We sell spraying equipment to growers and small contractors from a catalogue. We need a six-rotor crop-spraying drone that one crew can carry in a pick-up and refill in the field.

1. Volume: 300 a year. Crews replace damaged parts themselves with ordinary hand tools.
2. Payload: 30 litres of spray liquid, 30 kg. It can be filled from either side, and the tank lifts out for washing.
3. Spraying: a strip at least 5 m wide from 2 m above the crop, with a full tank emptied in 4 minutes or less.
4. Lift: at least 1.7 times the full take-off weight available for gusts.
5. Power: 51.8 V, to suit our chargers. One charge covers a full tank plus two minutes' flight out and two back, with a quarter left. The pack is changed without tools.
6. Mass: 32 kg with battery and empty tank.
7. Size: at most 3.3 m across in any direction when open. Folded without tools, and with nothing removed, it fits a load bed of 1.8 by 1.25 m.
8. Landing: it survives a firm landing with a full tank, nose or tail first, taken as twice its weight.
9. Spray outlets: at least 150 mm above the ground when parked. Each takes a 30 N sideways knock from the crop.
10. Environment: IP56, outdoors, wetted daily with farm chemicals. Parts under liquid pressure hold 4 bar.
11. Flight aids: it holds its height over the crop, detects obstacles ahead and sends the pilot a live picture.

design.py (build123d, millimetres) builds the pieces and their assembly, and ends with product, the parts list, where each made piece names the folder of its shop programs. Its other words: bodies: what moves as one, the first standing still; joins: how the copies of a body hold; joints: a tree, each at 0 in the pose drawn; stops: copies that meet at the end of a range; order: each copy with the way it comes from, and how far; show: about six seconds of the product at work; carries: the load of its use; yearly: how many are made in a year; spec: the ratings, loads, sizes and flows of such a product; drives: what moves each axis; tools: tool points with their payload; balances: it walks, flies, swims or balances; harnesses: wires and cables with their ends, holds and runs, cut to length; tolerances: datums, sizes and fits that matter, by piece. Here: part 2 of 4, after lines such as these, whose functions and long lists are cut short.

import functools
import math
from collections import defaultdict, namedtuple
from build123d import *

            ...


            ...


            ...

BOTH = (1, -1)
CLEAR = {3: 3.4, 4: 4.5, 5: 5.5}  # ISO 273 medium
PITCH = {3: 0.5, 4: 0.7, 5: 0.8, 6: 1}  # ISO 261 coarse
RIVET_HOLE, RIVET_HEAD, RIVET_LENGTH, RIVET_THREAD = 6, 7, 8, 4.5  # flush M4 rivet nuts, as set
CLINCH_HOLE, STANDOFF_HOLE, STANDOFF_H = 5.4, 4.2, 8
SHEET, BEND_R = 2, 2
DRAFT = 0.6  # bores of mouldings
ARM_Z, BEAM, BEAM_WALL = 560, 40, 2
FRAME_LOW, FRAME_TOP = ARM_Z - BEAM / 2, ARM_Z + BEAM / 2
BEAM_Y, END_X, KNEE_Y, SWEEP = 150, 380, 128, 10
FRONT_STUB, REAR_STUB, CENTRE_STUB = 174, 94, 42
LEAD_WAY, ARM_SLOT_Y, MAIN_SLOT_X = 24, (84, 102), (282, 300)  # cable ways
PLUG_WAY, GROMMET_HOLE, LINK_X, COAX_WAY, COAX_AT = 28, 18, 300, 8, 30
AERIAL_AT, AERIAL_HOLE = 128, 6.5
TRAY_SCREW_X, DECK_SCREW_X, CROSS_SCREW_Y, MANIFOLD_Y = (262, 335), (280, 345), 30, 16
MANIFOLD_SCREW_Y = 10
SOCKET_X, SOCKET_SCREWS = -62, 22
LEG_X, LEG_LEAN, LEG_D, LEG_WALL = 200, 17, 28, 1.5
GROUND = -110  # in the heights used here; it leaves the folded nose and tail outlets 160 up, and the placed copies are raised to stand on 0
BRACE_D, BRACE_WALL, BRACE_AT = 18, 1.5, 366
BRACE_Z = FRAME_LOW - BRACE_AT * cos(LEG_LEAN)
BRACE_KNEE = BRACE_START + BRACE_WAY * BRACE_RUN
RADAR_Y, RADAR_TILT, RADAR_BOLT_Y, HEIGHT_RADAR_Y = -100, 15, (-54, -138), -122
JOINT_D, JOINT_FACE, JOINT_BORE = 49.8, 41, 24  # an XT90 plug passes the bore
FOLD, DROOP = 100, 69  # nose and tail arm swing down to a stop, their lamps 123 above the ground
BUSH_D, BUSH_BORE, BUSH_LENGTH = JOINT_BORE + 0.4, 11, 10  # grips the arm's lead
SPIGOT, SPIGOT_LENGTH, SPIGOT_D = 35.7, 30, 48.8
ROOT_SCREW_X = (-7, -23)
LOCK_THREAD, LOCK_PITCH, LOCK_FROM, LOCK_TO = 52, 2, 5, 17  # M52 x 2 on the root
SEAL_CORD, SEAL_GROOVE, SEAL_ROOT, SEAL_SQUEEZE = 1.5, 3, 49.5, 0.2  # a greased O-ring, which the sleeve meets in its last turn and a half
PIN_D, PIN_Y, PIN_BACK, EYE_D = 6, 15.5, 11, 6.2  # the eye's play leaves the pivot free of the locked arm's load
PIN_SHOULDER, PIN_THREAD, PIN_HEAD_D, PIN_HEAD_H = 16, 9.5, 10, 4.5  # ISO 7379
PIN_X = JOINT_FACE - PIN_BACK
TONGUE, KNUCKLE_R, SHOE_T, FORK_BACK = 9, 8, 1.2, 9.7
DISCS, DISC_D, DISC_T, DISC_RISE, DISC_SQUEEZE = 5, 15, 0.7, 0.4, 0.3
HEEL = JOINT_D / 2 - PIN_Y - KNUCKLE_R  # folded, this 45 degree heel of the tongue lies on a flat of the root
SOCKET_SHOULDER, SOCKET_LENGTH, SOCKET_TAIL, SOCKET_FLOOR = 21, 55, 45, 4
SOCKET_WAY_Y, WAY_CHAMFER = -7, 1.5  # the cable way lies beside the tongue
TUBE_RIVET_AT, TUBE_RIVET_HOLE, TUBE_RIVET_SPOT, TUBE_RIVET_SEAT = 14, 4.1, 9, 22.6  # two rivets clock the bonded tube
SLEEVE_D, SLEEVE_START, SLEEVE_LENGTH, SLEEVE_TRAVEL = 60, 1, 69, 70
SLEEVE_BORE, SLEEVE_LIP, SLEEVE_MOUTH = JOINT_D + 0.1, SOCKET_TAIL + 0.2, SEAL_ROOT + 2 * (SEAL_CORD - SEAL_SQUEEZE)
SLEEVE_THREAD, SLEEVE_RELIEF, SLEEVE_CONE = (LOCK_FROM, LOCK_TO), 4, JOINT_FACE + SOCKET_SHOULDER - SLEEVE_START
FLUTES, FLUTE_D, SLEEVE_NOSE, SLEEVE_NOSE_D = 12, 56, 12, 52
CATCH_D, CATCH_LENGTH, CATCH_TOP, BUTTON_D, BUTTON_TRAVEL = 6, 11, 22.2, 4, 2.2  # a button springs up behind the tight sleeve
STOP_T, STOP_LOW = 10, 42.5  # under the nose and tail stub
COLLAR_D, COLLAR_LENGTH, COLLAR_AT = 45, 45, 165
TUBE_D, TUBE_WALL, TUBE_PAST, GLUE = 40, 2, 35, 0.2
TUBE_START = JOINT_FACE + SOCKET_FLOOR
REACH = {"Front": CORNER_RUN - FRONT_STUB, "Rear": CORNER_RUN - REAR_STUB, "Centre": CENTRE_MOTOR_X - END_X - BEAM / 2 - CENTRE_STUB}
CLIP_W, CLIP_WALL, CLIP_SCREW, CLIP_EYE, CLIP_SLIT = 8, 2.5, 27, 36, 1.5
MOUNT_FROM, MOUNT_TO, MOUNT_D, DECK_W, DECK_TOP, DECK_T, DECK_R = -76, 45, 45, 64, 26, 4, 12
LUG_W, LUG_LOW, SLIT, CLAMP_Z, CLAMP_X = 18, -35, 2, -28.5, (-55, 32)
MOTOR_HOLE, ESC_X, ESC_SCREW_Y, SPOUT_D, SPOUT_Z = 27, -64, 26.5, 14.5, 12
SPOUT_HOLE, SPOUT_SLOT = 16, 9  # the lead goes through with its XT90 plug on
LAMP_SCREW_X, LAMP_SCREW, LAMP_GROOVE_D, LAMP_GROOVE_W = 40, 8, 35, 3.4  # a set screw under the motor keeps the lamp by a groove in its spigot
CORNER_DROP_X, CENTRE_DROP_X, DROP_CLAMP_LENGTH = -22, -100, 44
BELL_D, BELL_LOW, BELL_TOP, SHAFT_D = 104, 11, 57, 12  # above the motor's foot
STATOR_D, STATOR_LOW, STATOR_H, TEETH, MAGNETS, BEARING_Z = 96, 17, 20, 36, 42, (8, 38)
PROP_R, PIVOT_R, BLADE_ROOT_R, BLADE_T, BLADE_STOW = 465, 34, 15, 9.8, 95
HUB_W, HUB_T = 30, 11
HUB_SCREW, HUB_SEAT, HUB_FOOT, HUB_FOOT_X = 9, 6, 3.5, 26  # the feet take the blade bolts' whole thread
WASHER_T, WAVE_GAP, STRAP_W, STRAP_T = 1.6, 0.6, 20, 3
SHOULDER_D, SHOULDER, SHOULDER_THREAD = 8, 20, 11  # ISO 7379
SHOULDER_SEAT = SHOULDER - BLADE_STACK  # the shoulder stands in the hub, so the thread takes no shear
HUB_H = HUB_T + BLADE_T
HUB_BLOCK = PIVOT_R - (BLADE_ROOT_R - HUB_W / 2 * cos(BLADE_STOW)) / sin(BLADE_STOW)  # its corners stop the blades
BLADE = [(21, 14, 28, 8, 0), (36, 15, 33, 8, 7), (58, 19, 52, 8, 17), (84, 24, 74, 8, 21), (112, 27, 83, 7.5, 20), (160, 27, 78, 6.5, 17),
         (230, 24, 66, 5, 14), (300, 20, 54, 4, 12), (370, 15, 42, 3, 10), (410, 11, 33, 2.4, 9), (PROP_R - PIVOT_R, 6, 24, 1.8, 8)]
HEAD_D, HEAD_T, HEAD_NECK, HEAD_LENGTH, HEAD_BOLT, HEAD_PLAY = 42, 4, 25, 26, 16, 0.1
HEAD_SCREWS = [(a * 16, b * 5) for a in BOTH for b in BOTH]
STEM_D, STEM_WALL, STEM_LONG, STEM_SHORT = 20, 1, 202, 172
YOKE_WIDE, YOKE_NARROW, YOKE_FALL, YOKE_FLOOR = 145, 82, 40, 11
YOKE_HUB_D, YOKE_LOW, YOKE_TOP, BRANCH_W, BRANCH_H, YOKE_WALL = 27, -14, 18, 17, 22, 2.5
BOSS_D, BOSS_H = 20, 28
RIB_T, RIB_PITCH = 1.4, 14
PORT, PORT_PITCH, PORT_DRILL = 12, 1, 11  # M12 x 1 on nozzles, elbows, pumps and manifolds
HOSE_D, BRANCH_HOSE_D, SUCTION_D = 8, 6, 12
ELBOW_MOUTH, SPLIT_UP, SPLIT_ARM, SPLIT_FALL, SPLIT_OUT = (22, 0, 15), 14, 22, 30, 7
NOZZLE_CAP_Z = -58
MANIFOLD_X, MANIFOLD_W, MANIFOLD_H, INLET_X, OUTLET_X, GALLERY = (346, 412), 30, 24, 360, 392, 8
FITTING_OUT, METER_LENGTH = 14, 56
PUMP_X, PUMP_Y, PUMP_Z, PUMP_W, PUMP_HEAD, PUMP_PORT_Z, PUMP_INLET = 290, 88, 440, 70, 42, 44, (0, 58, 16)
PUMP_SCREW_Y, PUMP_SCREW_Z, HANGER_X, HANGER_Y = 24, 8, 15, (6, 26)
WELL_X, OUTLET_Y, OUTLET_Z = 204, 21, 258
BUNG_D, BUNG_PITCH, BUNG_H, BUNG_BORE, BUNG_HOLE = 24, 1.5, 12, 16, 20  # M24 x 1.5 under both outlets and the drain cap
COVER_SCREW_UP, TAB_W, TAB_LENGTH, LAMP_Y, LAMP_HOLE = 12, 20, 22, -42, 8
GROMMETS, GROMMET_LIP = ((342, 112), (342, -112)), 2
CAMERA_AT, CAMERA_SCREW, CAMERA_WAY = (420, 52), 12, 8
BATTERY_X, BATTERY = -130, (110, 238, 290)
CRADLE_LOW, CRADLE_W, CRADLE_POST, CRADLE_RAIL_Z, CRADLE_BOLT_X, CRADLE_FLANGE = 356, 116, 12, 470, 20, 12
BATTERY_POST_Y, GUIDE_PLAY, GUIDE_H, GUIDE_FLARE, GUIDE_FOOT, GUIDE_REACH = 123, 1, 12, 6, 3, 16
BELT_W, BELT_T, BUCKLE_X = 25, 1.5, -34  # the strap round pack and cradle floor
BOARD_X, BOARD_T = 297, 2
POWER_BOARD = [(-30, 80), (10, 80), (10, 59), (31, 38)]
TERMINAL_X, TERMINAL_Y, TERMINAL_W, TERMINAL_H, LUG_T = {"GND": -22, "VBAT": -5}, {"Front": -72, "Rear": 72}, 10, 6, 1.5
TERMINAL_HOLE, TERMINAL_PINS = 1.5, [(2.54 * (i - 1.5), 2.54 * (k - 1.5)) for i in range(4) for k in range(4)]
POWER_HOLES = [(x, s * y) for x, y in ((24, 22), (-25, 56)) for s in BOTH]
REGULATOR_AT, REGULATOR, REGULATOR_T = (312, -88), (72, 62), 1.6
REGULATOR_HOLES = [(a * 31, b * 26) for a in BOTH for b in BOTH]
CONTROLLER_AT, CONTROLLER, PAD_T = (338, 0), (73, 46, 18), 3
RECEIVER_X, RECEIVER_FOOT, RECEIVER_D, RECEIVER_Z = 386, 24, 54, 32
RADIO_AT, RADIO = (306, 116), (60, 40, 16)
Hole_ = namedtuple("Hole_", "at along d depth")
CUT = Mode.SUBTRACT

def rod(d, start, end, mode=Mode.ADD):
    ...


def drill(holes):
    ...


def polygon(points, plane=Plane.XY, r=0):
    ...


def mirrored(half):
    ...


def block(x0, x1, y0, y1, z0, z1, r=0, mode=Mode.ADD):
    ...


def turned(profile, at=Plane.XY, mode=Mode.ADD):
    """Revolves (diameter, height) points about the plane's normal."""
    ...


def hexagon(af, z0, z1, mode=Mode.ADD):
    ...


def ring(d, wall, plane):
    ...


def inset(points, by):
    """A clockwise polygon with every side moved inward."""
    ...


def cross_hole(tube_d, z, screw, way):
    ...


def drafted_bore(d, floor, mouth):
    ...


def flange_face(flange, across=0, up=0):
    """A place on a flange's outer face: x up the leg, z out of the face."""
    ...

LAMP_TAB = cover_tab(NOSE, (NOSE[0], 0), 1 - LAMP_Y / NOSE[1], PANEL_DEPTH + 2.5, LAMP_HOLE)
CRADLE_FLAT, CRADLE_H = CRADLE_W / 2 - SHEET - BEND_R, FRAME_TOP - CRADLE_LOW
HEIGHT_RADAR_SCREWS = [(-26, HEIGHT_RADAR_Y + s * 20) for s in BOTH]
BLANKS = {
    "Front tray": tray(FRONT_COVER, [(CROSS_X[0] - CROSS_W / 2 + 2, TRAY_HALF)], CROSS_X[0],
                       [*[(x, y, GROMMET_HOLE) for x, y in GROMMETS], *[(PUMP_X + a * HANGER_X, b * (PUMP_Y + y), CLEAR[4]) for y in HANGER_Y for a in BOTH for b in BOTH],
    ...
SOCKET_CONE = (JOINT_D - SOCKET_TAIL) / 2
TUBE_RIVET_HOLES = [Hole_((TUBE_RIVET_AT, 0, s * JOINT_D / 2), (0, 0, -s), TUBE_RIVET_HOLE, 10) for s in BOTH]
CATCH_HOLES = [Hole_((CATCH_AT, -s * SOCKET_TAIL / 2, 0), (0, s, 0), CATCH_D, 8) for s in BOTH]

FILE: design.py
def make_hinge_socket():
    """Its origin is the middle of the face that meets the root."""
    seat = TUBE_D + GLUE
    with BuildPart() as piece:
        turned([(JOINT_D, 0), (JOINT_D, SOCKET_SHOULDER), (SOCKET_TAIL, SOCKET_SHOULDER + SOCKET_CONE),
                (SOCKET_TAIL, SOCKET_LENGTH - 1), (SOCKET_TAIL - 2, SOCKET_LENGTH), (seat + 1, SOCKET_LENGTH), (seat, SOCKET_LENGTH - 0.5),
                (seat, SOCKET_FLOOR), (0, SOCKET_FLOOR), (0, 0)], Plane.YZ)
        turned([(0, 0), (JOINT_BORE + 2 * WAY_CHAMFER, 0), (JOINT_BORE, WAY_CHAMFER), (JOINT_BORE, SOCKET_FLOOR), (0, SOCKET_FLOOR)], Plane((0, SOCKET_WAY_Y, 0), z_dir=(1, 0, 0)), CUT)
        with BuildSketch(), Locations((-PIN_BACK, PIN_Y)):
            Rectangle(PIN_BACK + SOCKET_FLOOR, 2 * KNUCKLE_R, align=(Align.MIN, Align.CENTER))
            Circle(KNUCKLE_R)
            Polygon((PIN_BACK - HEEL, KNUCKLE_R), (PIN_BACK, KNUCKLE_R), (PIN_BACK, KNUCKLE_R + HEEL), align=None)
            Circle(EYE_D / 2, mode=CUT)
        extrude(amount=TONGUE / 2, both=True)
        extrude(ring(JOINT_D + 2 * HEEL, HEEL, Plane.YZ), -PIN_BACK, mode=CUT)
        drill([*TUBE_RIVET_HOLES, *[hole._replace(d=TUBE_RIVET_SPOT, depth=JOINT_D / 2 - TUBE_RIVET_SEAT) for hole in TUBE_RIVET_HOLES], CATCH_HOLES[0]])
    return piece.part


def shoe_sketch():
    """Its flat lies on the fork's floor, so that it cannot turn."""
    with BuildSketch() as flat:
        Circle(KNUCKLE_R)
        Rectangle(FORK_BACK - 0.1, 2 * KNUCKLE_R, align=(Align.MAX, Align.CENTER))
        Circle(EYE_D / 2, mode=CUT)
    return flat.sketch


def make_friction_shoe():
    with BuildPart() as piece:
        extrude(shoe_sketch(), SHOE_T)
    return piece.part


def stop_sketch():
    """In the root's frame: a horn that reaches under the locked sleeve, and on which the drooped socket lands."""
    flank = lambda y: (PIN_X + ((y - PIN_Y) * cos(DROOP) - JOINT_D / 2 + PIN_Y) / sin(DROOP), y)
    back, top = 1 - SPIGOT_LENGTH, SLEEVE_D / 2 + 2
    return polygon([(back, BEAM / 2), (-1, BEAM / 2), (-1, top), flank(top), flank(STOP_LOW), (back, STOP_LOW)], r=1.5)


STOP_HOLES = [Hole_((x, STOP_LOW, 0), (0, -1, 0), CLEAR[4], STOP_LOW - BEAM / 2 + 2) for x in ROOT_SCREW_X]


def make_droop_stop():
    with BuildPart() as piece:
        extrude(stop_sketch(), STOP_T / 2, both=True)
        drill(STOP_HOLES)
    return piece.part


def make_sleeve_catch():
    """A spring plunger's case, 0.08 tight in its hole; its origin is the middle of its mouth."""
    with BuildPart() as piece:
        turned([(BUTTON_D + 0.1, 0), (CATCH_D + 0.08, 0), (CATCH_D + 0.08, 0.5 - CATCH_LENGTH), (CATCH_D - 1, -CATCH_LENGTH), (0, -CATCH_LENGTH),
                (0, -5 - BUTTON_TRAVEL), (BUTTON_D + 0.9, -5 - BUTTON_TRAVEL), (BUTTON_D + 0.9, -3), (BUTTON_D + 0.1, -3)])
    return piece.part


def make_catch_button():
    top = BUTTON_TRAVEL + 0.2
    with BuildPart() as piece:
        turned([(0, -5), (BUTTON_D + 0.8, -5), (BUTTON_D + 0.8, -3), (BUTTON_D, -3), (BUTTON_D, top - 0.4), (BUTTON_D - 0.8, top), (0, top)])
    return piece.part


def sleeve_outline():
    step = 360 / FLUTES
    return [(d / 2 * cos(k * step + a), d / 2 * sin(k * step + a)) for k in range(FLUTES) for d, a in ((FLUTE_D, -8), (SLEEVE_D, -4), (SLEEVE_D, 4), (FLUTE_D, 8))]


SLEEVE_OUTSIDE = [(FLUTE_D - 0.5, 0), (SLEEVE_D + 1, 4), (SLEEVE_D + 1, SLEEVE_LENGTH - SLEEVE_NOSE), (SLEEVE_NOSE_D, SLEEVE_LENGTH)]
SLEEVE_ENTRY = [(SLEEVE_MOUTH + 0.8, 0), (SLEEVE_MOUTH, 1), (SLEEVE_MOUTH, SLEEVE_THREAD[0])]
SLEEVE_SEAT = [(SLEEVE_BORE, SLEEVE_CONE - (SLEEVE_BORE - JOINT_D) / 2), (SLEEVE_LIP, SLEEVE_CONE + (JOINT_D - SLEEVE_LIP) / 2), (SLEEVE_LIP, SLEEVE_LENGTH)]


def make_lock_sleeve():
    relief = SLEEVE_THREAD[1] + SLEEVE_RELIEF
    bore = [*SLEEVE_ENTRY, (LOCK_THREAD, SLEEVE_THREAD[0]), (LOCK_THREAD, relief), (SLEEVE_BORE, relief), *SLEEVE_SEAT]
    with BuildPart() as piece:
        extrude(polygon(sleeve_outline(), Plane.YZ), SLEEVE_LENGTH)
        turned([*SLEEVE_OUTSIDE, *bore[::-1]], Plane.YZ, Mode.INTERSECT)
    return piece.part


def make_arm_collar():
    with BuildPart() as piece:
        extrude(ring(COLLAR_D, (COLLAR_D - TUBE_D - GLUE) / 2, Plane.YZ), COLLAR_LENGTH)
        chamfer(piece.edges().filter_by(GeomType.CIRCLE).group_by(SortBy.RADIUS)[-1], 0.8)
    return piece.part


def spout_slot(z0, z1, d=SPOUT_HOLE, mode=CUT):
    with BuildSketch(Plane.XY.offset(z0)) as oval, Locations((ESC_X + SPOUT_SLOT / 2, 0)):
        SlotCenterToCenter(SPOUT_SLOT, d)
    extrude(oval.sketch, z1 - z0, mode=mode)


def arm_tube(reach, roll=0):
    """Drilled in one jig, for a left or a right arm."""
    socket = Plane(Pos(JOINT_FACE - reach, 0, 0) * Rot(roll, 0, 0))
    with BuildPart() as piece:
        extrude(ring(TUBE_D, TUBE_WALL, Plane.YZ.offset(TUBE_PAST)), TUBE_START - reach - TUBE_PAST)
        spout_slot(0, TUBE_D)
        for pair in (TUBE_RIVET_HOLES, CATCH_HOLES):
            rod(pair[0].d, *[socket.from_local_coords(hole.at) for hole in pair], CUT)
    return piece.part


def make_front_arm_tube(): return arm_tube(REACH["Front"])
def make_rear_arm_tube(): return arm_tube(REACH["Rear"])
def make_centre_arm_tube(): return arm_tube(REACH["Centre"], 90)


def clamp_section(deck):
    """The extruded section of a tube clamp, with or without the motor's deck."""
    with BuildSketch() as section:
        Circle(MOUNT_D / 2)
        with Locations((0, LUG_LOW / 2)):
            RectangleRounded(LUG_W, -LUG_LOW, 1)
        if deck:
            with Locations((0, DECK_TOP - DECK_T / 2)):
                RectangleRounded(DECK_W, DECK_T, 0.5)
            Rectangle(26, DECK_TOP, align=(Align.CENTER, Align.MIN))
        Circle(TUBE_D / 2, mode=CUT)
    return section.sketch


HEAD_TAP, HEAD_DRILL = 7.5, 10


def clamp_holes(places, head_x):
    holes = [Hole_((x, LUG_W / 2, CLAMP_Z), (0, -1, 0), d, depth) for x in places for d, depth in ((CLEAR[4], LUG_W / 2), (4, LUG_W))]
    return holes + [Hole_((head_x + x, y, LUG_LOW), (0, 0, 1), d, depth) for x, y in HEAD_SCREWS for d, depth in ((3, HEAD_TAP), (3 - PITCH[3], HEAD_DRILL))]


MOTOR_SCREWS = [(a * MOTOR_HOLE, b * MOTOR_HOLE) for a in BOTH for b in BOTH]
ESC_SCREWS = [(ESC_X, s * ESC_SCREW_Y) for s in BOTH]
HUB_SCREWS = [(a * HUB_SCREW, b * HUB_SCREW) for a in BOTH for b in BOTH]
LAMP_THREAD = Hole_((LAMP_SCREW_X, 0, DECK_TOP), (0, 0, -1), 3, LAMP_SCREW)


def make_motor_mount():
    with BuildPart() as piece:
        extrude(Plane.YZ.offset(MOUNT_FROM) * clamp_section(True), MOUNT_TO - MOUNT_FROM)
        with BuildSketch(Plane.XY.offset(DECK_TOP)), Locations(((MOUNT_FROM + MOUNT_TO) / 2, 0)):
            Rectangle(MOUNT_TO - MOUNT_FROM + 2, DECK_W + 2)
            RectangleRounded(MOUNT_TO - MOUNT_FROM, DECK_W, DECK_R, mode=CUT)
        extrude(amount=-DECK_T - 0.5, mode=CUT)
        drill([Hole_((x, y, DECK_TOP), (0, 0, -1), CLEAR[d], DECK_T + 1) for d, places in ((4, MOTOR_SCREWS), (3, ESC_SCREWS)) for x, y in places])
        spout_slot(0, DECK_TOP)
        block(MOUNT_FROM, MOUNT_TO, -SLIT / 2, SLIT / 2, LUG_LOW, 0, mode=CUT)
        drill([*clamp_holes(CLAMP_X, CORNER_DROP_X), LAMP_THREAD])
    return piece.part


def make_drop_clamp():
    with BuildPart() as piece:
        extrude(Plane.YZ * clamp_section(False), DROP_CLAMP_LENGTH / 2, both=True)
        block(-DROP_CLAMP_LENGTH / 2, DROP_CLAMP_LENGTH / 2, -SLIT / 2, SLIT / 2, LUG_LOW, 0, mode=CUT)
        drill(clamp_holes([0], 0))
    return piece.part


CLIP_LUG = 5
CLIP_HOLES = [Hole_((CLIP_LUG, -CLIP_SCREW, 0), (-1, 0, 0), CLEAR[3], 2 * CLIP_LUG + 2)]


def clip_moulding():
    """The tube runs along z; the hose lies toward -y. All walls have draft from the middle plane."""
    half, lean = CLIP_W / 2, CLIP_W / 2 * tan(DRAFT)
    with BuildPart() as piece:
        for wall, width, way, mode in ((CLIP_WALL, CLIP_LUG, -1, Mode.ADD), (0, CLIP_SLIT / 2, 1, CUT)):
            for d, y in ((TUBE_D + 2 * wall, 0), (HOSE_D + 2 * wall, -CLIP_EYE)):
                turned([(0, -half), (d + 2 * way * lean, -half), (d, 0), (d + 2 * way * lean, half), (0, half)], Plane((0, y, 0)), mode)
            side = [(width + way * lean, -half), (width, 0), (width + way * lean, half)]
            extrude(polygon([*side, *[(-x, -z) for x, z in side]], Plane.XZ), CLIP_EYE, mode=mode)
    return piece.part


def make_hose_clip():
    with BuildPart() as piece:
        add(clip_moulding())
        drill(CLIP_HOLES)
    return piece.part


# ---------------------------------------------------------------- drive and propeller

def make_motor_stator():
    """Foot, bearing tower and laminated star."""
    with BuildPart() as piece:
        top = BEARING_Z[1] + 6
        turned([(24, 0), (90, 0), (98, 5), (98, 9), (32, 9), (32, 24), (64, 24), (64, 28), (32, 28), (32, top), (24, top),
                (24, BEARING_Z[1]), (21, BEARING_Z[1]), (21, BEARING_Z[0] + 6), (24, BEARING_Z[0] + 6)])
        with BuildSketch(Plane.XY.offset(STATOR_LOW)):
            Circle(35)
            with PolarLocations(40, TEETH):
                Rectangle(14, 3)
            with PolarLocations(STATOR_D / 2 - 0.8, TEETH):
                Rectangle(1.4, 6.4)
            Circle(31, mode=CUT)
        extrude(amount=STATOR_H)
        drill([Hole_((x, y, 0), (0, 0, 1), 4, 9) for x, y in MOTOR_SCREWS])
    return piece.part


def make_motor_winding():
    with BuildPart() as piece:
        with Locations((0, 0, STATOR_LOW + STATOR_H / 2)), PolarLocations(41, TEETH):
            Box(10, 6, STATOR_H + 6)
            Box(10, 3, STATOR_H, mode=CUT)
        extrude(ring(76, 3, Plane.XY.offset(STATOR_LOW - 4)), 2)
    return piece.part


def make_motor_bell():
    with BuildPart() as piece:
        rim = BELL_TOP - 13
        turned([(0, BEARING_Z[0] - 3), (15, BEARING_Z[0] - 3), (15, BEARING_Z[0]), (SHAFT_D, BEARING_Z[0]), (SHAFT_D, BEARING_Z[1] + 6), (15, BEARING_Z[1] + 6), (15, rim + 3),
                (40, rim + 3), (42, rim + 7), (BELL_D - 14, rim + 4), (BELL_D - 3.6, rim - 1), (BELL_D - 3.6, BELL_LOW), (BELL_D, BELL_LOW), (BELL_D, rim),
                (BELL_D - 12, rim + 6), (50, rim + 9), (46, BELL_TOP), (SHAFT_D - 0.05, BELL_TOP), (SHAFT_D - 0.05, BELL_TOP + 5), (0, BELL_TOP + 5)])
        with Locations((0, 0, STATOR_LOW + STATOR_H / 2)), PolarLocations(STATOR_D / 2 + 1.5, MAGNETS):
            Box(2, 5.5, STATOR_H)
        with Locations((0, 0, rim + 4)), PolarLocations(BELL_D / 2 - 6, 14):
            Box(5, 11, 8, mode=CUT)
        drill([Hole_((x, y, BELL_TOP), (0, 0, -1), 4, 8) for x, y in HUB_SCREWS])
    return piece.part


def make_motor_bearing():  # 6901
    with BuildPart() as piece:
        extrude(ring(24, 6, Plane.XY), 6)
        for z in (0, 5.6):
            extrude(ring(20.5, 2.5, Plane.XY.offset(z)), 0.4, mode=CUT)
    return piece.part


def make_speed_controller():
    with BuildPart() as piece:
        rod(SPOUT_D, (ESC_X, 0, DECK_TOP), (ESC_X, 0, SPOUT_Z - 3.5))
        split(bisect_by=Plane((ESC_X, 0, SPOUT_Z), z_dir=(1, 0, 1)))  # the leads leave the spout aslant, and go through the hole ahead of it
        block(-124, -57, -31, 31, DECK_TOP, DECK_TOP + 12, 5)
        spout_slot(TUBE_D / 2 + 1, DECK_TOP, SPOUT_HOLE - 0.4, Mode.ADD)
        spout_slot(DECK_TOP, DECK_TOP + 1, SPOUT_HOLE + 2, Mode.ADD)
        with Locations((-90, 0, DECK_TOP + 15)), GridLocations(1, 7, 1, 8):
            Box(58, 2, 6)
        drill([Hole_((x, y, DECK_TOP), (0, 0, 1), 3, 8) for x, y in ESC_SCREWS])
    return piece.part


def make_arm_lamp():
    with BuildPart() as piece:
        turned([(0, TUBE_PAST + 1), (TUBE_D, TUBE_PAST + 1), (TUBE_D, MOUNT_TO), (MOUNT_D - 1, MOUNT_TO), (MOUNT_D - 1, MOUNT_TO + 4), (36, MOUNT_TO + 4), (33, MOUNT_TO + 24), (0, MOUNT_TO + 24)], Plane.YZ)
        fillet(piece.edges().filter_by(GeomType.CIRCLE).sort_by(Axis.X)[-1], 11)
        extrude(ring(MOUNT_D, (MOUNT_D - LAMP_GROOVE_D) / 2, Plane.YZ.offset(LAMP_SCREW_X)), LAMP_GROOVE_W / 2, both=True, mode=CUT)
    return piece.part


def make_propeller_hub():
    with BuildPart() as piece:
        with BuildSketch(Plane.XY.offset(-HUB_FOOT)):
            SlotOverall(2 * PIVOT_R + 24, HUB_W)
        extrude(amount=HUB_FOOT + HUB_T)
        block(-HUB_FOOT_X, HUB_FOOT_X, -HUB_W, HUB_W, -HUB_FOOT, 0, mode=CUT)
        block(-HUB_BLOCK, HUB_BLOCK, -HUB_W / 2, HUB_W / 2, HUB_T, HUB_H)
        rod(SHAFT_D, (0, 0, 0), (0, 0, HUB_H), CUT)
        drill([Hole_((x, y, HUB_H), (0, 0, -1), d, depth) for x, y in HUB_SCREWS for d, depth in ((CLEAR[4], HUB_H), (8, HUB_H - HUB_SEAT))])
        drill([Hole_((s * PIVOT_R, 0, HUB_T), (0, 0, -1), d, depth) for s in BOTH for d, depth in ((6, HUB_T + HUB_FOOT), (SHOULDER_D, SHOULDER_SEAT))])
    return piece.part


def strap_sketch(eye=SHOULDER_D):
    with BuildSketch() as flat:
        SlotCenterToCenter(2 * PIVOT_R, STRAP_W)
        with GridLocations(2 * PIVOT_R, 1, 2, 1):
            Circle(eye / 2, mode=CUT)
    return flat.sketch


def make_blade_strap():
    with BuildPart() as piece:
        extrude(strap_sketch(), STRAP_T)
    return piece.part


def aerofoil(row, sense):
    x, lead, chord, thick, pitch = row
    half = lambda u: 5 * thick * (0.2969 * u ** 0.5 - 0.126 * u - 0.3516 * u ** 2 + 0.2843 * u ** 3 - 0.1036 * u ** 4) + 0.35 * u  # NACA four-digit
    camber = lambda u: 0.008 * pitch * chord * u * (1 - u)
    stations = (1, 0.75, 0.5, 0.3, 0.15, 0.05, 0.012)
    flat = [(lead - u * chord, camber(u) + s * half(u)) for u, s in [*[(u, 1) for u in stations], (0, 0), *[(u, -1) for u in stations[::-1]]]]
    points = [Vector(x, sense * (y * cos(pitch) - z * sin(pitch)), y * sin(pitch) + z * cos(pitch)) for y, z in flat]
    steps = [-math.sqrt(u) for u in stations] + [0] + [math.sqrt(u) for u in stations[::-1]]
    return Face(Wire([Edge.make_spline(points, parameters=steps), Edge.make_line(points[-1], points[0])]))


def blade(sense):
    with BuildPart() as piece:
        with BuildSketch():
            Circle(BLADE_ROOT_R)
            Rectangle(24, 2 * BLADE_ROOT_R, align=(Align.MIN, Align.CENTER))
            Circle((SHOULDER_D + 0.1) / 2, mode=CUT)
        extrude(amount=BLADE_T / 2, both=True)
        loft([aerofoil(row, sense) for row in BLADE])
    return piece.part


def make_ccw_blade(): return blade(1)
def make_cw_blade(): return blade(-1)


# ---------------------------------------------------------------- spray system

HEAD_HOLES = [cross_hole(HEAD_NECK, -HEAD_BOLT, 3, (0, 1)), *[Hole_((x, y, 0), (0, 0, -1), CLEAR[3], HEAD_T + 2) for x, y in HEAD_SCREWS]]


def make_stem_head():
    seat = STEM_D + HEAD_PLAY
    with BuildPart() as piece:
        turned([(STEM_D - 4, 0), (HEAD_D, 0), (HEAD_D, -HEAD_T), (HEAD_NECK, -HEAD_T), (HEAD_NECK, 0.8 - HEAD_LENGTH), (HEAD_NECK - 1.6, -HEAD_LENGTH),
                (seat + 1, -HEAD_LENGTH), (seat, 0.5 - HEAD_LENGTH), (seat, -HEAD_T), (STEM_D - 4, -HEAD_T)])
        drill(HEAD_HOLES)
    return piece.part


def yoke_line(span):
    """x and z along the underside of a yoke."""
    half = [(YOKE_HUB_D / 2 + 1, YOKE_LOW), (span - BOSS_D / 2 - 1, YOKE_LOW - YOKE_FALL), (span, YOKE_LOW - YOKE_FALL)]
    return [*[(-x, z) for x, z in half[::-1]], *half]


def branch_section(x, z, wall):
    with BuildSketch(Plane.YZ.offset(x)) as arch:
        low = -2 * bool(wall)
        with Locations((0, z + low)):
            Trapezoid(BRANCH_W - 2 * wall, BRANCH_H - wall - low, 88, align=(Align.CENTER, Align.MIN))
        fillet(arch.vertices().group_by(Axis.Y)[-1], 6.5 - wall)
    return arch.sketch


def yoke_skin(span):
    with BuildPart() as skin:
        loft([branch_section(x, z, 0) for x, z in yoke_line(span)], ruled=True)
        turned([(0, YOKE_LOW), (YOKE_HUB_D, YOKE_LOW), (YOKE_HUB_D - 1, YOKE_TOP), (0, YOKE_TOP)])
        turned(drafted_bore(STEM_D + 0.1, -YOKE_FLOOR, YOKE_TOP), mode=CUT)
        for s in BOTH:
            boss = Plane((s * span, 0, YOKE_LOW - YOKE_FALL))
            turned([(0, 0), (BOSS_D, 0), (BOSS_D - 1, BOSS_H), (0, BOSS_H)], boss)
            turned(drafted_bore(PORT + 0.3, 0, BOSS_H), boss, CUT)
    return skin.part


def yoke_channels(span):
    """The branches are cored from below, with a zigzag of ribs against twist."""
    with BuildPart() as rooms:
        loft([branch_section(x, z, YOKE_WALL) for x, z in yoke_line(span)], ruled=True)
        near, far, low = YOKE_HUB_D / 2 - 1.5, span - BOSS_D / 2 + 0.5, YOKE_LOW - YOKE_FALL - 5
        extrude(polygon([(near, low), (far, low), (far - 1.5, YOKE_TOP), (near + 1.5, YOKE_TOP)], Plane.XZ), BRANCH_W, both=True, mode=Mode.INTERSECT)
        (x0, z0), (x1, z1) = yoke_line(span)[3:5]
        count = int((x1 - x0) / RIB_PITCH)
        for k in range(count):
            x = (x0 + x1) / 2 + (k - (count - 1) / 2) * RIB_PITCH
            rib = Pos(x, 0, z0 + (z1 - z0) * (x - x0) / (x1 - x0)) * Rot(0, 0, 55 * (-1) ** k)
            loft([rib * polygon(mirrored([(s * BRANCH_W, RIB_T / 2 + up * tan(DRAFT)) for s in BOTH]), Plane.XY.offset(up)) for up in (-10, BRANCH_H + 6)], mode=CUT)
        mirror(about=Plane.YZ)
    return rooms.part


YOKE_HOLES = [cross_hole(YOKE_HUB_D, 0, 3, (0, 1))]


def yoke(span):
    with BuildPart() as piece:
        add(yoke_skin(span))
        add(yoke_channels(span), mode=CUT)
        drill(YOKE_HOLES)
    return piece.part


def make_wide_yoke(): return yoke(YOKE_WIDE)
def make_narrow_yoke(): return yoke(YOKE_NARROW)


def make_nozzle_body():
    """Its origin is the shoulder under the yoke; the check valve stands toward +x."""
    with BuildPart() as piece:
        turned([(0, BOSS_H + 8), (PORT, BOSS_H + 8), (PORT, 0), (13, 0), (13, -24), (20, -27), (20, -50), (17, -52), (17, NOZZLE_CAP_Z - 14), (0, NOZZLE_CAP_Z - 14)])
        hexagon(17, -6, 0)
        turned([(0, -14), (15, -14), (15, 11), (28, 13), (28, 28), (24, 31), (0, 31)], Plane((0, 0, -38), z_dir=(1, 0, 0)))
        rod(5, (0, 0, BOSS_H + 8), (0, 0, NOZZLE_CAP_Z - 14), CUT)
    return piece.part


def make_nozzle_cap():
    with BuildPart() as piece:
        turned([(0, 0), (27, 0), (30, -3), (30, -19), (24, -23), (12, -23), (9, -29), (0, -29)])
        extrude(polygon([(-17, -4), (17, -4), (21, -20), (-21, -20)], Plane.XZ, 2), 2.5, both=True)
        turned([(0, 0), (17, 0), (17, -14), (5, -14), (1.2, -26), (1.2, -29), (0, -29)], mode=CUT)
        block(-0.5, 0.5, -6, 6, -29, -27, mode=CUT)
    return piece.part


def push_in(start, way, length, hose):
    """A push-in port with its release ring."""
    turned([(0, 0), (hose + 5, 0), (hose + 5, length - 4), (hose + 2, length - 4), (hose + 2, length - 2), (hose + 6, length - 2), (hose + 6, length), (0, length)], Plane(start, z_dir=way))


def elbow(hose):
    with BuildPart() as piece:
        hexagon(16, 0, 8)
        turned([(0, 8), (15, 8), (15, 21), (11, 23), (0, 23)])
        push_in((0, 0, ELBOW_MOUTH[2]), (1, 0, 0), ELBOW_MOUTH[0], hose)
        turned([(0, 0), (PORT, 0), (PORT, 9), (7, 9), (7, 19), (0, 19)], mode=CUT)
        rod(hose - 2, (0, 0, ELBOW_MOUTH[2]), ELBOW_MOUTH, CUT)
    return piece.part


def make_nozzle_elbow(): return elbow(BRANCH_HOSE_D)
def make_pump_elbow(): return elbow(HOSE_D)


SPLIT_CENTRE = Vector(0, SPLIT_OUT, SPLIT_UP)
SPLIT_WAYS = [Vector(0, 0, 1), *[Vector(s * cos(SPLIT_FALL), 0, -sin(SPLIT_FALL)) for s in BOTH]]


def make_hose_splitter():
    """Its origin is the back of its mounting eye."""
    with BuildPart() as piece:
        rod(9, (0, 0, 0), (0, 8, 0))
        rod(20, (0, 0, SPLIT_UP), (0, 2 * SPLIT_OUT, SPLIT_UP))
        for way, hose in zip(SPLIT_WAYS, (HOSE_D, BRANCH_HOSE_D, BRANCH_HOSE_D)):
            push_in(SPLIT_CENTRE, way, SPLIT_ARM, hose)
        rod(8, (0, 3, SPLIT_UP), (0, 2 * SPLIT_OUT - 3, SPLIT_UP), CUT)
        for way in SPLIT_WAYS:
            rod(4, SPLIT_CENTRE, SPLIT_CENTRE + way * SPLIT_ARM, CUT)
        rod(CLEAR[3], (0, 0, 0), (0, 8, 0), CUT)
    return piece.part


MANIFOLD_Z = -MANIFOLD_H / 2
PORT_TAP, PORT_DEPTH = 10, 13


def make_manifold():
    with BuildPart() as piece:
        block(*MANIFOLD_X, -MANIFOLD_W / 2, MANIFOLD_W / 2, -MANIFOLD_H, 0)
        rod(PORT, (OUTLET_X, -MANIFOLD_W / 2, MANIFOLD_Z), (OUTLET_X, MANIFOLD_W / 2, MANIFOLD_Z), CUT)
        drill([Hole_((MANIFOLD_X[1], 0, MANIFOLD_Z), (-1, 0, 0), d, depth) for d, depth in ((PORT, PORT_TAP), (PORT_DRILL, PORT_DEPTH), (GALLERY, MANIFOLD_X[1] - INLET_X))])
        drill([Hole_((INLET_X, -MANIFOLD_W / 2, MANIFOLD_Z), (0, 1, 0), d, depth) for d, depth in ((PORT, PORT_TAP), (PORT_DRILL, MANIFOLD_W / 2 + 5))])
        turned([(0, 5), (PORT_DRILL, 5), (0, 5 + 0.3 * PORT_DRILL)], Plane((INLET_X, 0, MANIFOLD_Z), z_dir=(0, 1, 0)), CUT)
        drill([Hole_((END_X, s * MANIFOLD_SCREW_Y, 0), (0, 0, -1), CLEAR[4], MANIFOLD_H) for s in BOTH])
    return piece.part


def make_hose_fitting():
    with BuildPart() as piece:
        rod(PORT, (0, 0, 0), (0, 0, -8))
        hexagon(16, 0, 5)
        push_in((0, 0, 0), (0, 0, 1), FITTING_OUT, HOSE_D)
        rod(6, (0, 0, -8), (0, 0, FITTING_OUT), CUT)
    return piece.part


def make_flow_meter():
    with BuildPart() as piece:
        turned([(0, -8), (PORT, -8), (PORT, 0), (17, 0), (17, 20), (0, 20)])
        rod(32, (0, -10, 24), (0, 10, 24))
        push_in((0, 0, 24), (0, 0, 1), METER_LENGTH - 24, HOSE_D)
        rod(6, (0, 0, -8), (0, 0, METER_LENGTH), CUT)
    return piece.part


def make_pump():
    """Motor can below, eccentric housing, diaphragm head on top; inlet toward +y."""
    half = PUMP_W / 2
    with BuildPart() as piece:
        turned([(0, -70), (58, -70), (64, -66), (64, -10), (0, -10)])
        block(-half, half, -half, half, -10, 25, 6)
        block(-half + 3, half - 3, -PUMP_HEAD, PUMP_HEAD, 25, 60, 10)
        with Locations((0, 0, 44)), GridLocations(1, 14, 1, 5):
            Box(PUMP_W - 1, 3, 38)
        rod(PORT, (0, -PUMP_HEAD - 8, PUMP_PORT_Z), (0, 0, PUMP_PORT_Z))
        rod(20, (0, 0, PUMP_PORT_Z), (0, PUMP_INLET[1] + 11, PUMP_PORT_Z))
        push_in((0, PUMP_INLET[1], PUMP_PORT_Z), (0, 0, -1), PUMP_PORT_Z - PUMP_INLET[2], SUCTION_D)
        rod(6.5, (0, -PUMP_HEAD - 8, PUMP_PORT_Z), (0, PUMP_INLET[1], PUMP_PORT_Z), CUT)
        rod(7, PUMP_INLET, (0, PUMP_INLET[1], PUMP_PORT_Z + 5), CUT)
        turned([(0, -70), (8.1, -70), (8.1, -58), (42, -58), (42, -18), (8.1, -18), (8.1, -4), (30, -4), (30, 18), (0, 18)], mode=CUT)
        drill([Hole_((a * half, b * PUMP_SCREW_Y, PUMP_SCREW_Z), (-a, 0, 0), 4, 10) for a in BOTH for b in BOTH])
    return piece.part


def make_pump_rotor():
    with BuildPart() as piece:
        turned([(0, -69), (8, -69), (8, -57.9), (40, -57.9), (40, -18.1), (8, -18.1), (8, 4), (0, 4)])
        rod(22, (2, 0, 2), (2, 0, 12))
    return piece.part


OUTLET_MOUTH, STRAINER = (23, 0, 28), 50


def union_nut(at):
    """It screws on a bung, whose rim meets the seal in its floor."""
    with BuildSketch(at.offset(2)) as grip:
        Circle(BUNG_D / 2 + 3)
        with PolarLocations(BUNG_D / 2 + 3, 12):
            Circle(1.2)
    extrude(grip.sketch, BUNG_H + 1)
    turned([(0, 0), (BUNG_D, 0), (BUNG_D, BUNG_H), (0, BUNG_H)], at, CUT)


def make_drain_cap():
    with BuildPart() as piece:
        union_nut(Plane.XY)
    return piece.part


def make_tank_outlet():
    """The strainer draws from below, and comes out with the elbow; the port shuts when its hose is pulled."""
    with BuildPart() as piece:
        union_nut(Plane.YZ)
        turned([(0, -STRAINER), (BUNG_BORE - 2, -STRAINER), (BUNG_BORE - 0.4, 2 - STRAINER), (BUNG_BORE - 0.4, BUNG_H), (20, BUNG_H), (20, OUTLET_MOUTH[0] + 9), (0, OUTLET_MOUTH[0] + 9)], Plane.YZ)
        push_in((OUTLET_MOUTH[0], 0, 0), (0, 0, 1), OUTLET_MOUTH[2], SUCTION_D)
        rod(11, (2 - STRAINER, 0, 0), (OUTLET_MOUTH[0] + 6, 0, 0), CUT)
        block(4 - STRAINER, -6, -4, 4, -BUNG_BORE, 0, mode=CUT)
        rod(7, (OUTLET_MOUTH[0], 0, 0), OUTLET_MOUTH, CUT)
    return piece.part


# ---------------------------------------------------------------- electrics

def board(outline, holes, thickness, pins=()):
    with BuildPart() as piece:
        extrude(polygon(outline, r=2), thickness)
        drill([Hole_((x, y, 0), (0, 0, 1), d, thickness) for d, places in ((3.2, holes), (TERMINAL_HOLE, pins)) for x, y in places])
    return piece.part

def power_board(name):
    return board(mirrored(POWER_BOARD), POWER_HOLES, BOARD_T, [(x + dx, TERMINAL_Y[name] + dy) for x in TERMINAL_X.values() for dx, dy in TERMINAL_PINS])


REGULATOR_OUTLINE = mirrored([(-REGULATOR[0] / 2, REGULATOR[1] / 2), (REGULATOR[0] / 2, REGULATOR[1] / 2)])


def make_power_board(): return power_board("Front")
def make_rear_power_board(): return power_board("Rear")
def make_regulator_board(): return board(REGULATOR_OUTLINE, REGULATOR_HOLES, REGULATOR_T)


def make_power_terminal():
    with BuildPart() as piece:
        block(-TERMINAL_W / 2, TERMINAL_W / 2, -TERMINAL_W / 2, TERMINAL_W / 2, 0, TERMINAL_H)
        rod(5, (0, 0, TERMINAL_H), (0, 0, TERMINAL_H + 10))
        for x, y in TERMINAL_PINS:
            rod(TERMINAL_HOLE - 0.2, (x, y, 0), (x, y, -BOARD_T - 1))
    return piece.part


def case(size, r=4, screws=()):
    """A sealed module standing on z = 0, with M3 holes in its foot."""
    with BuildPart() as piece:
        block(-size[0] / 2, size[0] / 2, -size[1] / 2, size[1] / 2, 0, size[2], r)
        chamfer(piece.edges().group_by(Axis.Z)[-1], min(1.5, size[2] / 4))
        drill([Hole_((x, y, 0), (0, 0, 1), 3, 8) for x, y in screws])
    return piece.part


RADAR, RADAR_UP = (72, 62, 18), 14
RADAR_SCREWS = [(32 - RADAR_UP, s * 20) for s in BOTH]
HEIGHT_RADAR, HEIGHT_SCREWS = (56, 62, 18), [(16, s * 20) for s in BOTH]
CAMERA, CAMERA_SCREWS = (24, 34, 30), [(0, s * CAMERA_SCREW) for s in BOTH]


def make_flight_controller(): return case(CONTROLLER)
def make_damping_pad(): return case((CONTROLLER[0] - 6, CONTROLLER[1] - 6, PAD_T))
def make_radio(): return case(RADIO)
def make_obstacle_radar(): return case(RADAR, 5, RADAR_SCREWS)
def make_radome(): return case((RADAR[0] - 6, RADAR[1] - 6, 3))
def make_height_radar(): return case(HEIGHT_RADAR, 8, HEIGHT_SCREWS)


def make_camera():
    with BuildPart() as piece:
        add(case(CAMERA, 4, CAMERA_SCREWS))
        turned([(0, 0), (15, 0), (15, 21), (11, 21), (10, 19.5), (0, 20.5)], Plane((0, 0, 21), z_dir=(1, 0, 0)))
    return piece.part


def make_satellite_receiver():
    with BuildPart() as piece:
        turned([(0, 0), (RECEIVER_FOOT, 0), (RECEIVER_FOOT, 2), (10, 5), (10, RECEIVER_Z - 7), (RECEIVER_D, RECEIVER_Z - 5), (RECEIVER_D, RECEIVER_Z + 5),
                (RECEIVER_D - 10, RECEIVER_Z + 10), (0, RECEIVER_Z + 10)])
    return piece.part


def make_aerial():
    with BuildPart() as piece:
        turned([(0, 5), (AERIAL_HOLE - 0.1, 5), (AERIAL_HOLE - 0.1, 0), (11, 0), (11, -14), (8, -18), (6, -68), (4, -70), (0, -70)])
    return piece.part


def make_aerial_nut():
    with BuildPart() as piece:
        hexagon(9, 0, 2.5)
        rod(AERIAL_HOLE - 0.1, (0, 0, 0), (0, 0, 2.5), CUT)
    return piece.part


def make_status_lamp():
    with BuildPart() as piece:
        turned([(0, -12), (LAMP_HOLE, -12), (LAMP_HOLE, 0), (10, 0), (10, 0.8), (5, 1.6), (0, 1.8)])
    return piece.part


def grommet(hole, slot=0):
    """For a round hole or a slot in a 2 mm wall that lies on z = 0."""
    with BuildPart() as piece:
        for d, z0, z1, mode in ((hole + 2 * GROMMET_LIP, -1.5, 0, Mode.ADD), (hole, 0, SHEET, Mode.ADD), (hole + 2 * GROMMET_LIP, SHEET, SHEET + 1.5, Mode.ADD),
                                (hole - 2 * GROMMET_LIP, -1.5, SHEET + 1.5, CUT)):
            with BuildSketch(Plane.XY.offset(z0)):
                SlotCenterToCenter(slot, d) if slot else Circle(d / 2)
            extrude(amount=z1 - z0, mode=mode)
    return piece.part


def make_grommet(): return grommet(GROMMET_HOLE)
def make_coax_grommet(): return grommet(COAX_WAY)
def make_wide_grommet(): return grommet(PLUG_WAY)
def make_oval_grommet(): return grommet(LEAD_WAY, MAIN_SLOT_X[1] - MAIN_SLOT_X[0])


def make_cable_bush():
    with BuildPart() as piece:
        extrude(ring(BUSH_D, (BUSH_D - BUSH_BORE) / 2, Plane.YZ), BUSH_LENGTH / 2, both=True)
    return piece.part


BATTERY_LEAD = (30, -BATTERY[1] / 2, BATTERY[2] + 20)


def make_battery():
    length, width, height = BATTERY
    with BuildPart() as piece:
        block(2 - length / 2, length / 2 - 2, 2 - width / 2, width / 2 - 2, 0, height, 6)
        for z in (0, height - 36):
            block(-length / 2, length / 2, -width / 2, width / 2, z, z + 36, 6)
        with Locations((0, 0, height / 2)), GridLocations(length - 18, 2 * BATTERY_POST_Y - 20, 2, 2):
            Box(19, 20, height)
        with BuildSketch(Plane.YZ), Locations((0, height)):
            Ellipse(80, 36)
            Ellipse(76, 33, mode=CUT)
        extrude(amount=12, both=True)
        block(BATTERY_LEAD[0] - 16, BATTERY_LEAD[0] + 16, -width / 2, 30 - width / 2, height, height + 36, 4)
    return piece.part


def make_battery_strap():
    """Round the pack and the cradle's floor, in the pack's frame."""
    x, top = BATTERY[0] / 2, BATTERY[2]
    loop = [(-x, 0), (-x, top), (x, top), (x, 0), (CRADLE_FLAT - 2, -SHEET), (2 - CRADLE_FLAT, -SHEET)]
    with BuildPart() as piece:
        extrude(polygon(inset(loop, -BELT_T), Plane.XZ, BELT_T), BELT_W / 2, both=True)
        extrude(polygon(loop, Plane.XZ), BELT_W / 2, both=True, mode=CUT)
    return piece.part


def make_strap_buckle():
    with BuildPart() as piece:
        block(-18, 18, -BELT_W / 2 - 3.5, BELT_W / 2 + 3.5, 0, 10, 3)
        block(-18, 18, -BELT_W / 2, BELT_W / 2, 0, BELT_T, mode=CUT)
        block(-14, 14, -BELT_W / 2, BELT_W / 2, 0, 10, mode=CUT)
        extrude(polygon([(-10, BELT_T), (-2, BELT_T), (0, 8), (13, 11), (12, 14), (-10, 10)], Plane.XZ, 1), BELT_W / 2, both=True)
    return piece.part


LATCH_W, LATCH_Z, LATCH_BARB = 14, -8, 0.8


def make_battery_socket():
    """Its origin is on the beam's outer wall, which lies toward +y; the leads leave inside the beam."""
    with BuildPart() as piece:
        block(-16, 16, -24, 0, -24, 16, 3)
        block(-SOCKET_SCREWS - 6, SOCKET_SCREWS + 6, -3, 0, -16, 16)
        rod(PLUG_WAY - 0.5, (0, 0, 0), (0, BEAM_WALL + 1, 0))
        block(-13, 13, -20, -6, 2, 16, 3, CUT)
        block(-LATCH_W / 2 - 1, LATCH_W / 2 + 1, -24, -22, LATCH_Z - 6, LATCH_Z, mode=CUT)  # window for the plug's latch
        rod(3, (0, -17, 2), (0, -17, -24), CUT)  # drain
        drill([Hole_((s * SOCKET_SCREWS, 0, 0), (0, -1, 0), CLEAR[4], 3) for s in BOTH])
    return piece.part


PLUG_TOP = (0, -13, 42)


def make_battery_plug():
    """Its latch clicks into the socket's window; a finger lifts it by its tip."""
    latch = [(-23, 26), (-26.5, 24), (-26.5, LATCH_Z - 4), (-30, LATCH_Z - 10), (-28, LATCH_Z - 11), (-24.1, LATCH_Z - 4), (LATCH_BARB - 24, LATCH_Z - 1),
             (LATCH_BARB - 24, LATCH_Z), (-24.1, LATCH_Z), (-24.1, 17), (-23, 17)]
    with BuildPart() as piece:
        block(-12.9, 12.9, -19.9, -6.1, 2, 16, 3)
        block(-16, 16, -24, -2, 16, PLUG_TOP[2], 4)
        extrude(polygon(latch, Plane.YZ), LATCH_W / 2, both=True)
    return piece.part


# ---------------------------------------------------------------- standard parts

def shank(d, length):
    return [(0, -length), (0.76 * d, -length), (d, 0.12 * d - length), (d, 0)]


def cap_screw(d, length):  # ISO 4762
    head, key = {3: (5.5, 2.5), 4: (7, 3), 5: (8.5, 4)}[d]
    with BuildPart() as piece:
        turned([*shank(d, length), (head, 0), (head, 0.9 * d), (0.9 * head, d), (0, d)])
        hexagon(key, 0.45 * d, d, CUT)
    return piece.part


def button_screw(d, length):  # ISO 7380
    with BuildPart() as piece:
        turned([*shank(d, length), (1.9 * d, 0), (1.9 * d, 0.08 * d), (1.7 * d, 0.24 * d), (1.3 * d, 0.44 * d), (0.8 * d, 0.55 * d), (0, 0.55 * d)])
        hexagon(0.62 * d, 0.2 * d, d, CUT)
    return piece.part


def set_screw(d, length):  # ISO 4026
    with BuildPart() as piece:
        turned([*shank(d, length), (0, 0)])
        hexagon(d / 2, -0.6 * d, 0, CUT)
    return piece.part


def make_rivet_nut():
    """As set: the head flush with z = 0, the bulb behind the wall."""
    free, body = RIVET_THREAD - RIVET_LENGTH, RIVET_HOLE - 0.1
    with BuildPart() as piece:
        turned([(4.6, 0), (RIVET_HEAD, 0), (RIVET_HOLE, (RIVET_HOLE - RIVET_HEAD) / 2), (RIVET_HOLE, -BEAM_WALL), (7.6, -BEAM_WALL), (7.6, -BEAM_WALL - 0.8),
                (body, free), (body, -RIVET_LENGTH), (4, -RIVET_LENGTH), (4, free), (4.6, free)])
    return piece.part


def lock_nut(d):  # ISO 10511
    flats, body, height = {3: (5.5, 2.4, 4), 4: (7, 3.2, 5), 5: (8, 4.7, 6.2)}[d]
    with BuildPart() as piece:
        hexagon(flats, 0, body)
        turned([(0, body), (0.94 * flats, body), (0.8 * flats, height), (0, height)])
        rod(d, (0, 0, 0), (0, 0, height), CUT)
    return piece.part


def make_clinch_nut():
    with BuildPart() as piece:
        turned([(4, -0.9), (CLINCH_HOLE, -0.9), (CLINCH_HOLE, 0), (7.9, 0), (7.9, 2), (4, 2)])
    return piece.part


def make_standoff():
    with BuildPart() as piece:
        extrude(ring(STANDOFF_HOLE, 0.6, Plane.XY), STANDOFF_H)
    return piece.part


def shoulder_screw(d, length, thread_d, thread_length, head_d, head_h):  # ISO 7379, shoulder f9
    with BuildPart() as piece:
        turned([*shank(thread_d, length + thread_length)[:3], (thread_d, -length), (d - 0.03, -length), (d - 0.03, 0), (head_d - 0.06, 0),
                (head_d - 0.06, head_h - 0.5), (head_d - 1, head_h), (0, head_h)])
        hexagon(d / 2, 2, head_h, CUT)
    return piece.part


def make_blade_bolt(): return shoulder_screw(SHOULDER_D, SHOULDER, 6, SHOULDER_THREAD, 13, 5.5)
def make_hinge_pin(): return shoulder_screw(PIN_D, PIN_SHOULDER, 5, PIN_THREAD, PIN_HEAD_D, PIN_HEAD_H)


def washer(thickness):  # M8
    with BuildPart() as piece:
        extrude(ring(16, 3.8, Plane.XY), thickness)
    return piece.part


def make_friction_washer(): return washer(WASHER_T)
def make_wave_washer(): return washer(0.5)  # DIN 137, drawn flat


def make_disc_springs():  # nested, and drawn as one, as fitted
    rise, stack = DISC_RISE - DISC_SQUEEZE, DISCS * DISC_T
    with BuildPart() as piece:
        turned([(EYE_D, rise), (DISC_D - 2, 0), (DISC_D, 0), (DISC_D, stack), (EYE_D + 2, stack + rise), (EYE_D, stack + rise)])
    return piece.part


def make_tube_rivet():
    """As set: the head on z = 0, the bulb inside the tube."""
    wall = math.sqrt((TUBE_D / 2 - TUBE_WALL) ** 2 - 2.8 ** 2) - TUBE_RIVET_SEAT
    with BuildPart() as piece:
        turned([(0, 1.3), (4, 1.2), (8, 0.4), (8, 0), (4, 0), (4, wall), (5.6, wall), (5.6, wall - 1.5), (3.5, wall - 3.5), (0, wall - 3.5)])
    return piece.part


def make_joint_seal():
    with BuildPart() as piece:
        Torus((SEAL_ROOT + SEAL_CORD) / 2, SEAL_CORD / 2)
    return piece.part


# ---------------------------------------------------------------- places, joins and order of assembly
# Every screw that has neither lock nut nor thread lock has a nylon locking patch.

AT, BODIES = defaultdict(list), defaultdict(list, frame=[])
ORDER, JOINS, JOINTS, STOPS, DRIVES, FITTINGS, TERMINALS = [], [], [], [], [], {}, {}
X, Y, Z = Vector(1, 0, 0), Vector(0, 1, 0), Vector(0, 0, 1)
FLIP, TURN = Rot(180, 0, 0), Rot(0, 0, 180)
STAND = Pos(0, 0, -GROUND)  # raises copies and points, so that the skids stand on z = 0
ENDS = {"Front": Location(), "Rear": TURN}
BOARDS = {"Front": "Power board", "Rear": "Rear power board"}


def point(place, at=(0, 0, 0)):
    return [round(v, 4) for v in (STAND * place * Pos(*at)).position]


def heading(place, way):
    return [round(v, 7) for v in (place * Pos(*way)).position - place.position]


def facing(at, way):
    return Plane(at, z_dir=way).location


def copy_of(piece, place, body="frame"):
    AT[piece].append(STAND * place)
    BODIES[body].append(f"{piece}-{len(AT[piece])}")
    return BODIES[body][-1]


def step(names, way, travel, steps=ORDER, **more):
    steps.append({"put": names, "from": list(way), "travel": travel, **more})
    return names


def led_in(name, *moves):
    """A step of several straight moves, given from its place outward."""
    ORDER.append({"put": [name], "path": [list(move) for move in moves]})
    return name


def put_all(piece, places, way=Z, travel=30, body="frame", steps=ORDER):
    """One step of assembly; way is where the copies come from, in their own axes."""
    return step([copy_of(piece, place, body) for place in places], heading(places[0], way), travel, steps)


def put(piece, place, *how, **more):
    return put_all(piece, [place], *how, **more)[0]


def put_group(name, steps, way, travel, into=ORDER):
    ORDER.append({"group": name, "steps": steps})
    step(["@" + name], way, travel, into)


def rivet_nuts(beam, place, holes):
    for hole in [h for h in holes if h.d == RIVET_HOLE]:
        join("stake", beam, put("Rivet nut", place * facing(hole.at, -Vector(hole.along)), Z, 12))


def join(kind, base, *others):
    JOINS.extend([other, base, kind] for other in others)


def bolt(screw, nut, places, grip, body="frame", steps=ORDER):
    # Across a tube the lock nut draws the thin socket's 0.1 of play shut on the tube, which stands on the socket's floor.
    put_all(screw, places, Z, grip + 15, body, steps)
    put_all(nut, [place * Pos(0, 0, -grip) * FLIP for place in places], Z, 12, body, steps)


# name, kind, place of the stub, its piece and length, roll of the hinge, sense of the rotor seen from above, heading of the blades
Arm = namedtuple("Arm", "name kind base stub stub_length roll sense blades")


def corner(end, side):
    return Pos(end * END_X, side * KNEE_Y, ARM_Z) * Rot(0, 0, side * (90 - end * SWEEP))


ARMS = [Arm("nose", "Centre", Pos(END_X + BEAM / 2, 0, ARM_Z), "Centre stub", CENTRE_STUB, -90, 1, 100),
        Arm("front left", "Front", corner(1, 1), "Front left stub", FRONT_STUB, 0, -1, 150),
        Arm("rear left", "Rear", corner(-1, 1), "Rear left stub", REAR_STUB, 180, 1, 45),
        Arm("tail", "Centre", TURN * Pos(END_X + BEAM / 2, 0, ARM_Z), "Centre stub", CENTRE_STUB, -90, -1, 40),
        Arm("rear right", "Rear", corner(-1, -1), "Rear right stub", REAR_STUB, 0, 1, 150),
        Arm("front right", "Front", corner(1, -1), "Front right stub", FRONT_STUB, 180, -1, 96)]


def root_place(arm): return arm.base * Pos(arm.stub_length, 0, 0) * Rot(arm.roll, 0, 0)
def bush_place(arm): return root_place(arm) * Pos(BUSH_LENGTH / 2 - SPIGOT_LENGTH, 0, 0)
def stub_place(arm): return arm.base * Rot(arm.roll if arm.kind == "Centre" else 0, 0, 0)
def motor_place(arm): return arm.base * Pos(arm.stub_length + REACH[arm.kind], 0, 0)
def head_place(arm): return motor_place(arm) * Pos(CENTRE_DROP_X if arm.kind == "Centre" else CORNER_DROP_X, 0, LUG_LOW)
def yoke_span(arm): return YOKE_NARROW if arm.kind == "Centre" else YOKE_WIDE
def leg_place(end, side): return Pos(end * LEG_X, side * BEAM_Y, FRAME_LOW) * Rot(0, 0, 90 - 90 * side) * Rot(LEG_LEAN, 0, 0)
def pump_place(side): return Pos(PUMP_X, side * PUMP_Y, PUMP_Z) * Rot(0, 0, 90 + 90 * side)
def pump_elbow_place(side): return pump_place(side) * Pos(0, -PUMP_HEAD, PUMP_PORT_Z) * Rot(90, 0, 0)
def outlet_place(side): return Pos(WELL_X, side * OUTLET_Y, OUTLET_Z)
def manifold_place(end): return end * Pos(0, MANIFOLD_Y, FRAME_LOW - SHEET)
def meter_place(name): return manifold_place(ENDS[name]) * Plane((INLET_X, -MANIFOLD_W / 2, MANIFOLD_Z), X, -Y).location
def board_place(name): return ENDS[name] * Pos(BOARD_X, 0, FRAME_LOW - SHEET + STANDOFF_H)
def terminal_place(name, net): return board_place(name) * Pos(TERMINAL_X[net], TERMINAL_Y[name], BOARD_T)
def receiver_place(name): return ENDS[name] * Pos(RECEIVER_X, 0, FRAME_TOP)
def elbow_place(arm, s): return yoke_place(arm) * Pos(s * yoke_span(arm), 0, YOKE_LOW - YOKE_FALL + BOSS_H) * Rot(0, 0, 90 + s * 72)
def splitter_place(arm): return yoke_place(arm) * Pos(0, YOKE_SEAT, 0)


def yoke_place(arm):
    """The yokes lie across the line of flight, the corner ones along their arms; the splitter is on its +y side."""
    length = STEM_SHORT if arm.kind == "Centre" else STEM_LONG
    turn = 90 if arm.kind == "Centre" else 180 * (arm.base.position.Y > 0)
    return head_place(arm) * Pos(0, 0, YOKE_FLOOR - HEAD_T - length) * Rot(0, 0, turn)


def fitting_place(arm):
    end = Rot(0, 0, 180 * (arm.base.position.X < 0))
    side = math.copysign(1, (end * arm.base).position.Y)
    return manifold_place(end) * (facing((MANIFOLD_X[1], 0, MANIFOLD_Z), X) if arm.kind == "Centre" else facing((OUTLET_X, side * MANIFOLD_W / 2, MANIFOLD_Z), Y * side))


YOKE_SEAT = YOKE_HUB_D / 2 - 0.17
RADAR_BRACKET = Pos(LEG_X + BRACE_KNEE.X, 0, BRACE_Z + BRACE_KNEE.Z + BRACE_D / 2)
RADAR_PLACE = RADAR_BRACKET * flange_face(BLANKS["Radar bracket"].flanges[0], 0, RADAR_UP)
HEIGHT_RADAR_PLACE = RADAR_BRACKET * Pos(HEIGHT_RADAR_SCREWS[0][0] - HEIGHT_SCREWS[0][0], HEIGHT_RADAR_Y) * FLIP
BATTERY_PLACE = Pos(BATTERY_X, 0, CRADLE_LOW + SHEET)
SOCKET_PLACE = Pos(SOCKET_X, -BEAM_Y - BEAM / 2, ARM_Z)
LAMP_PLACE = TURN * Pos(0, 0, FRAME_LOW - SHEET) * flange_face(LAMP_TAB, 0, COVER_SCREW_UP)
DECK_Z = FRAME_TOP + SHEET
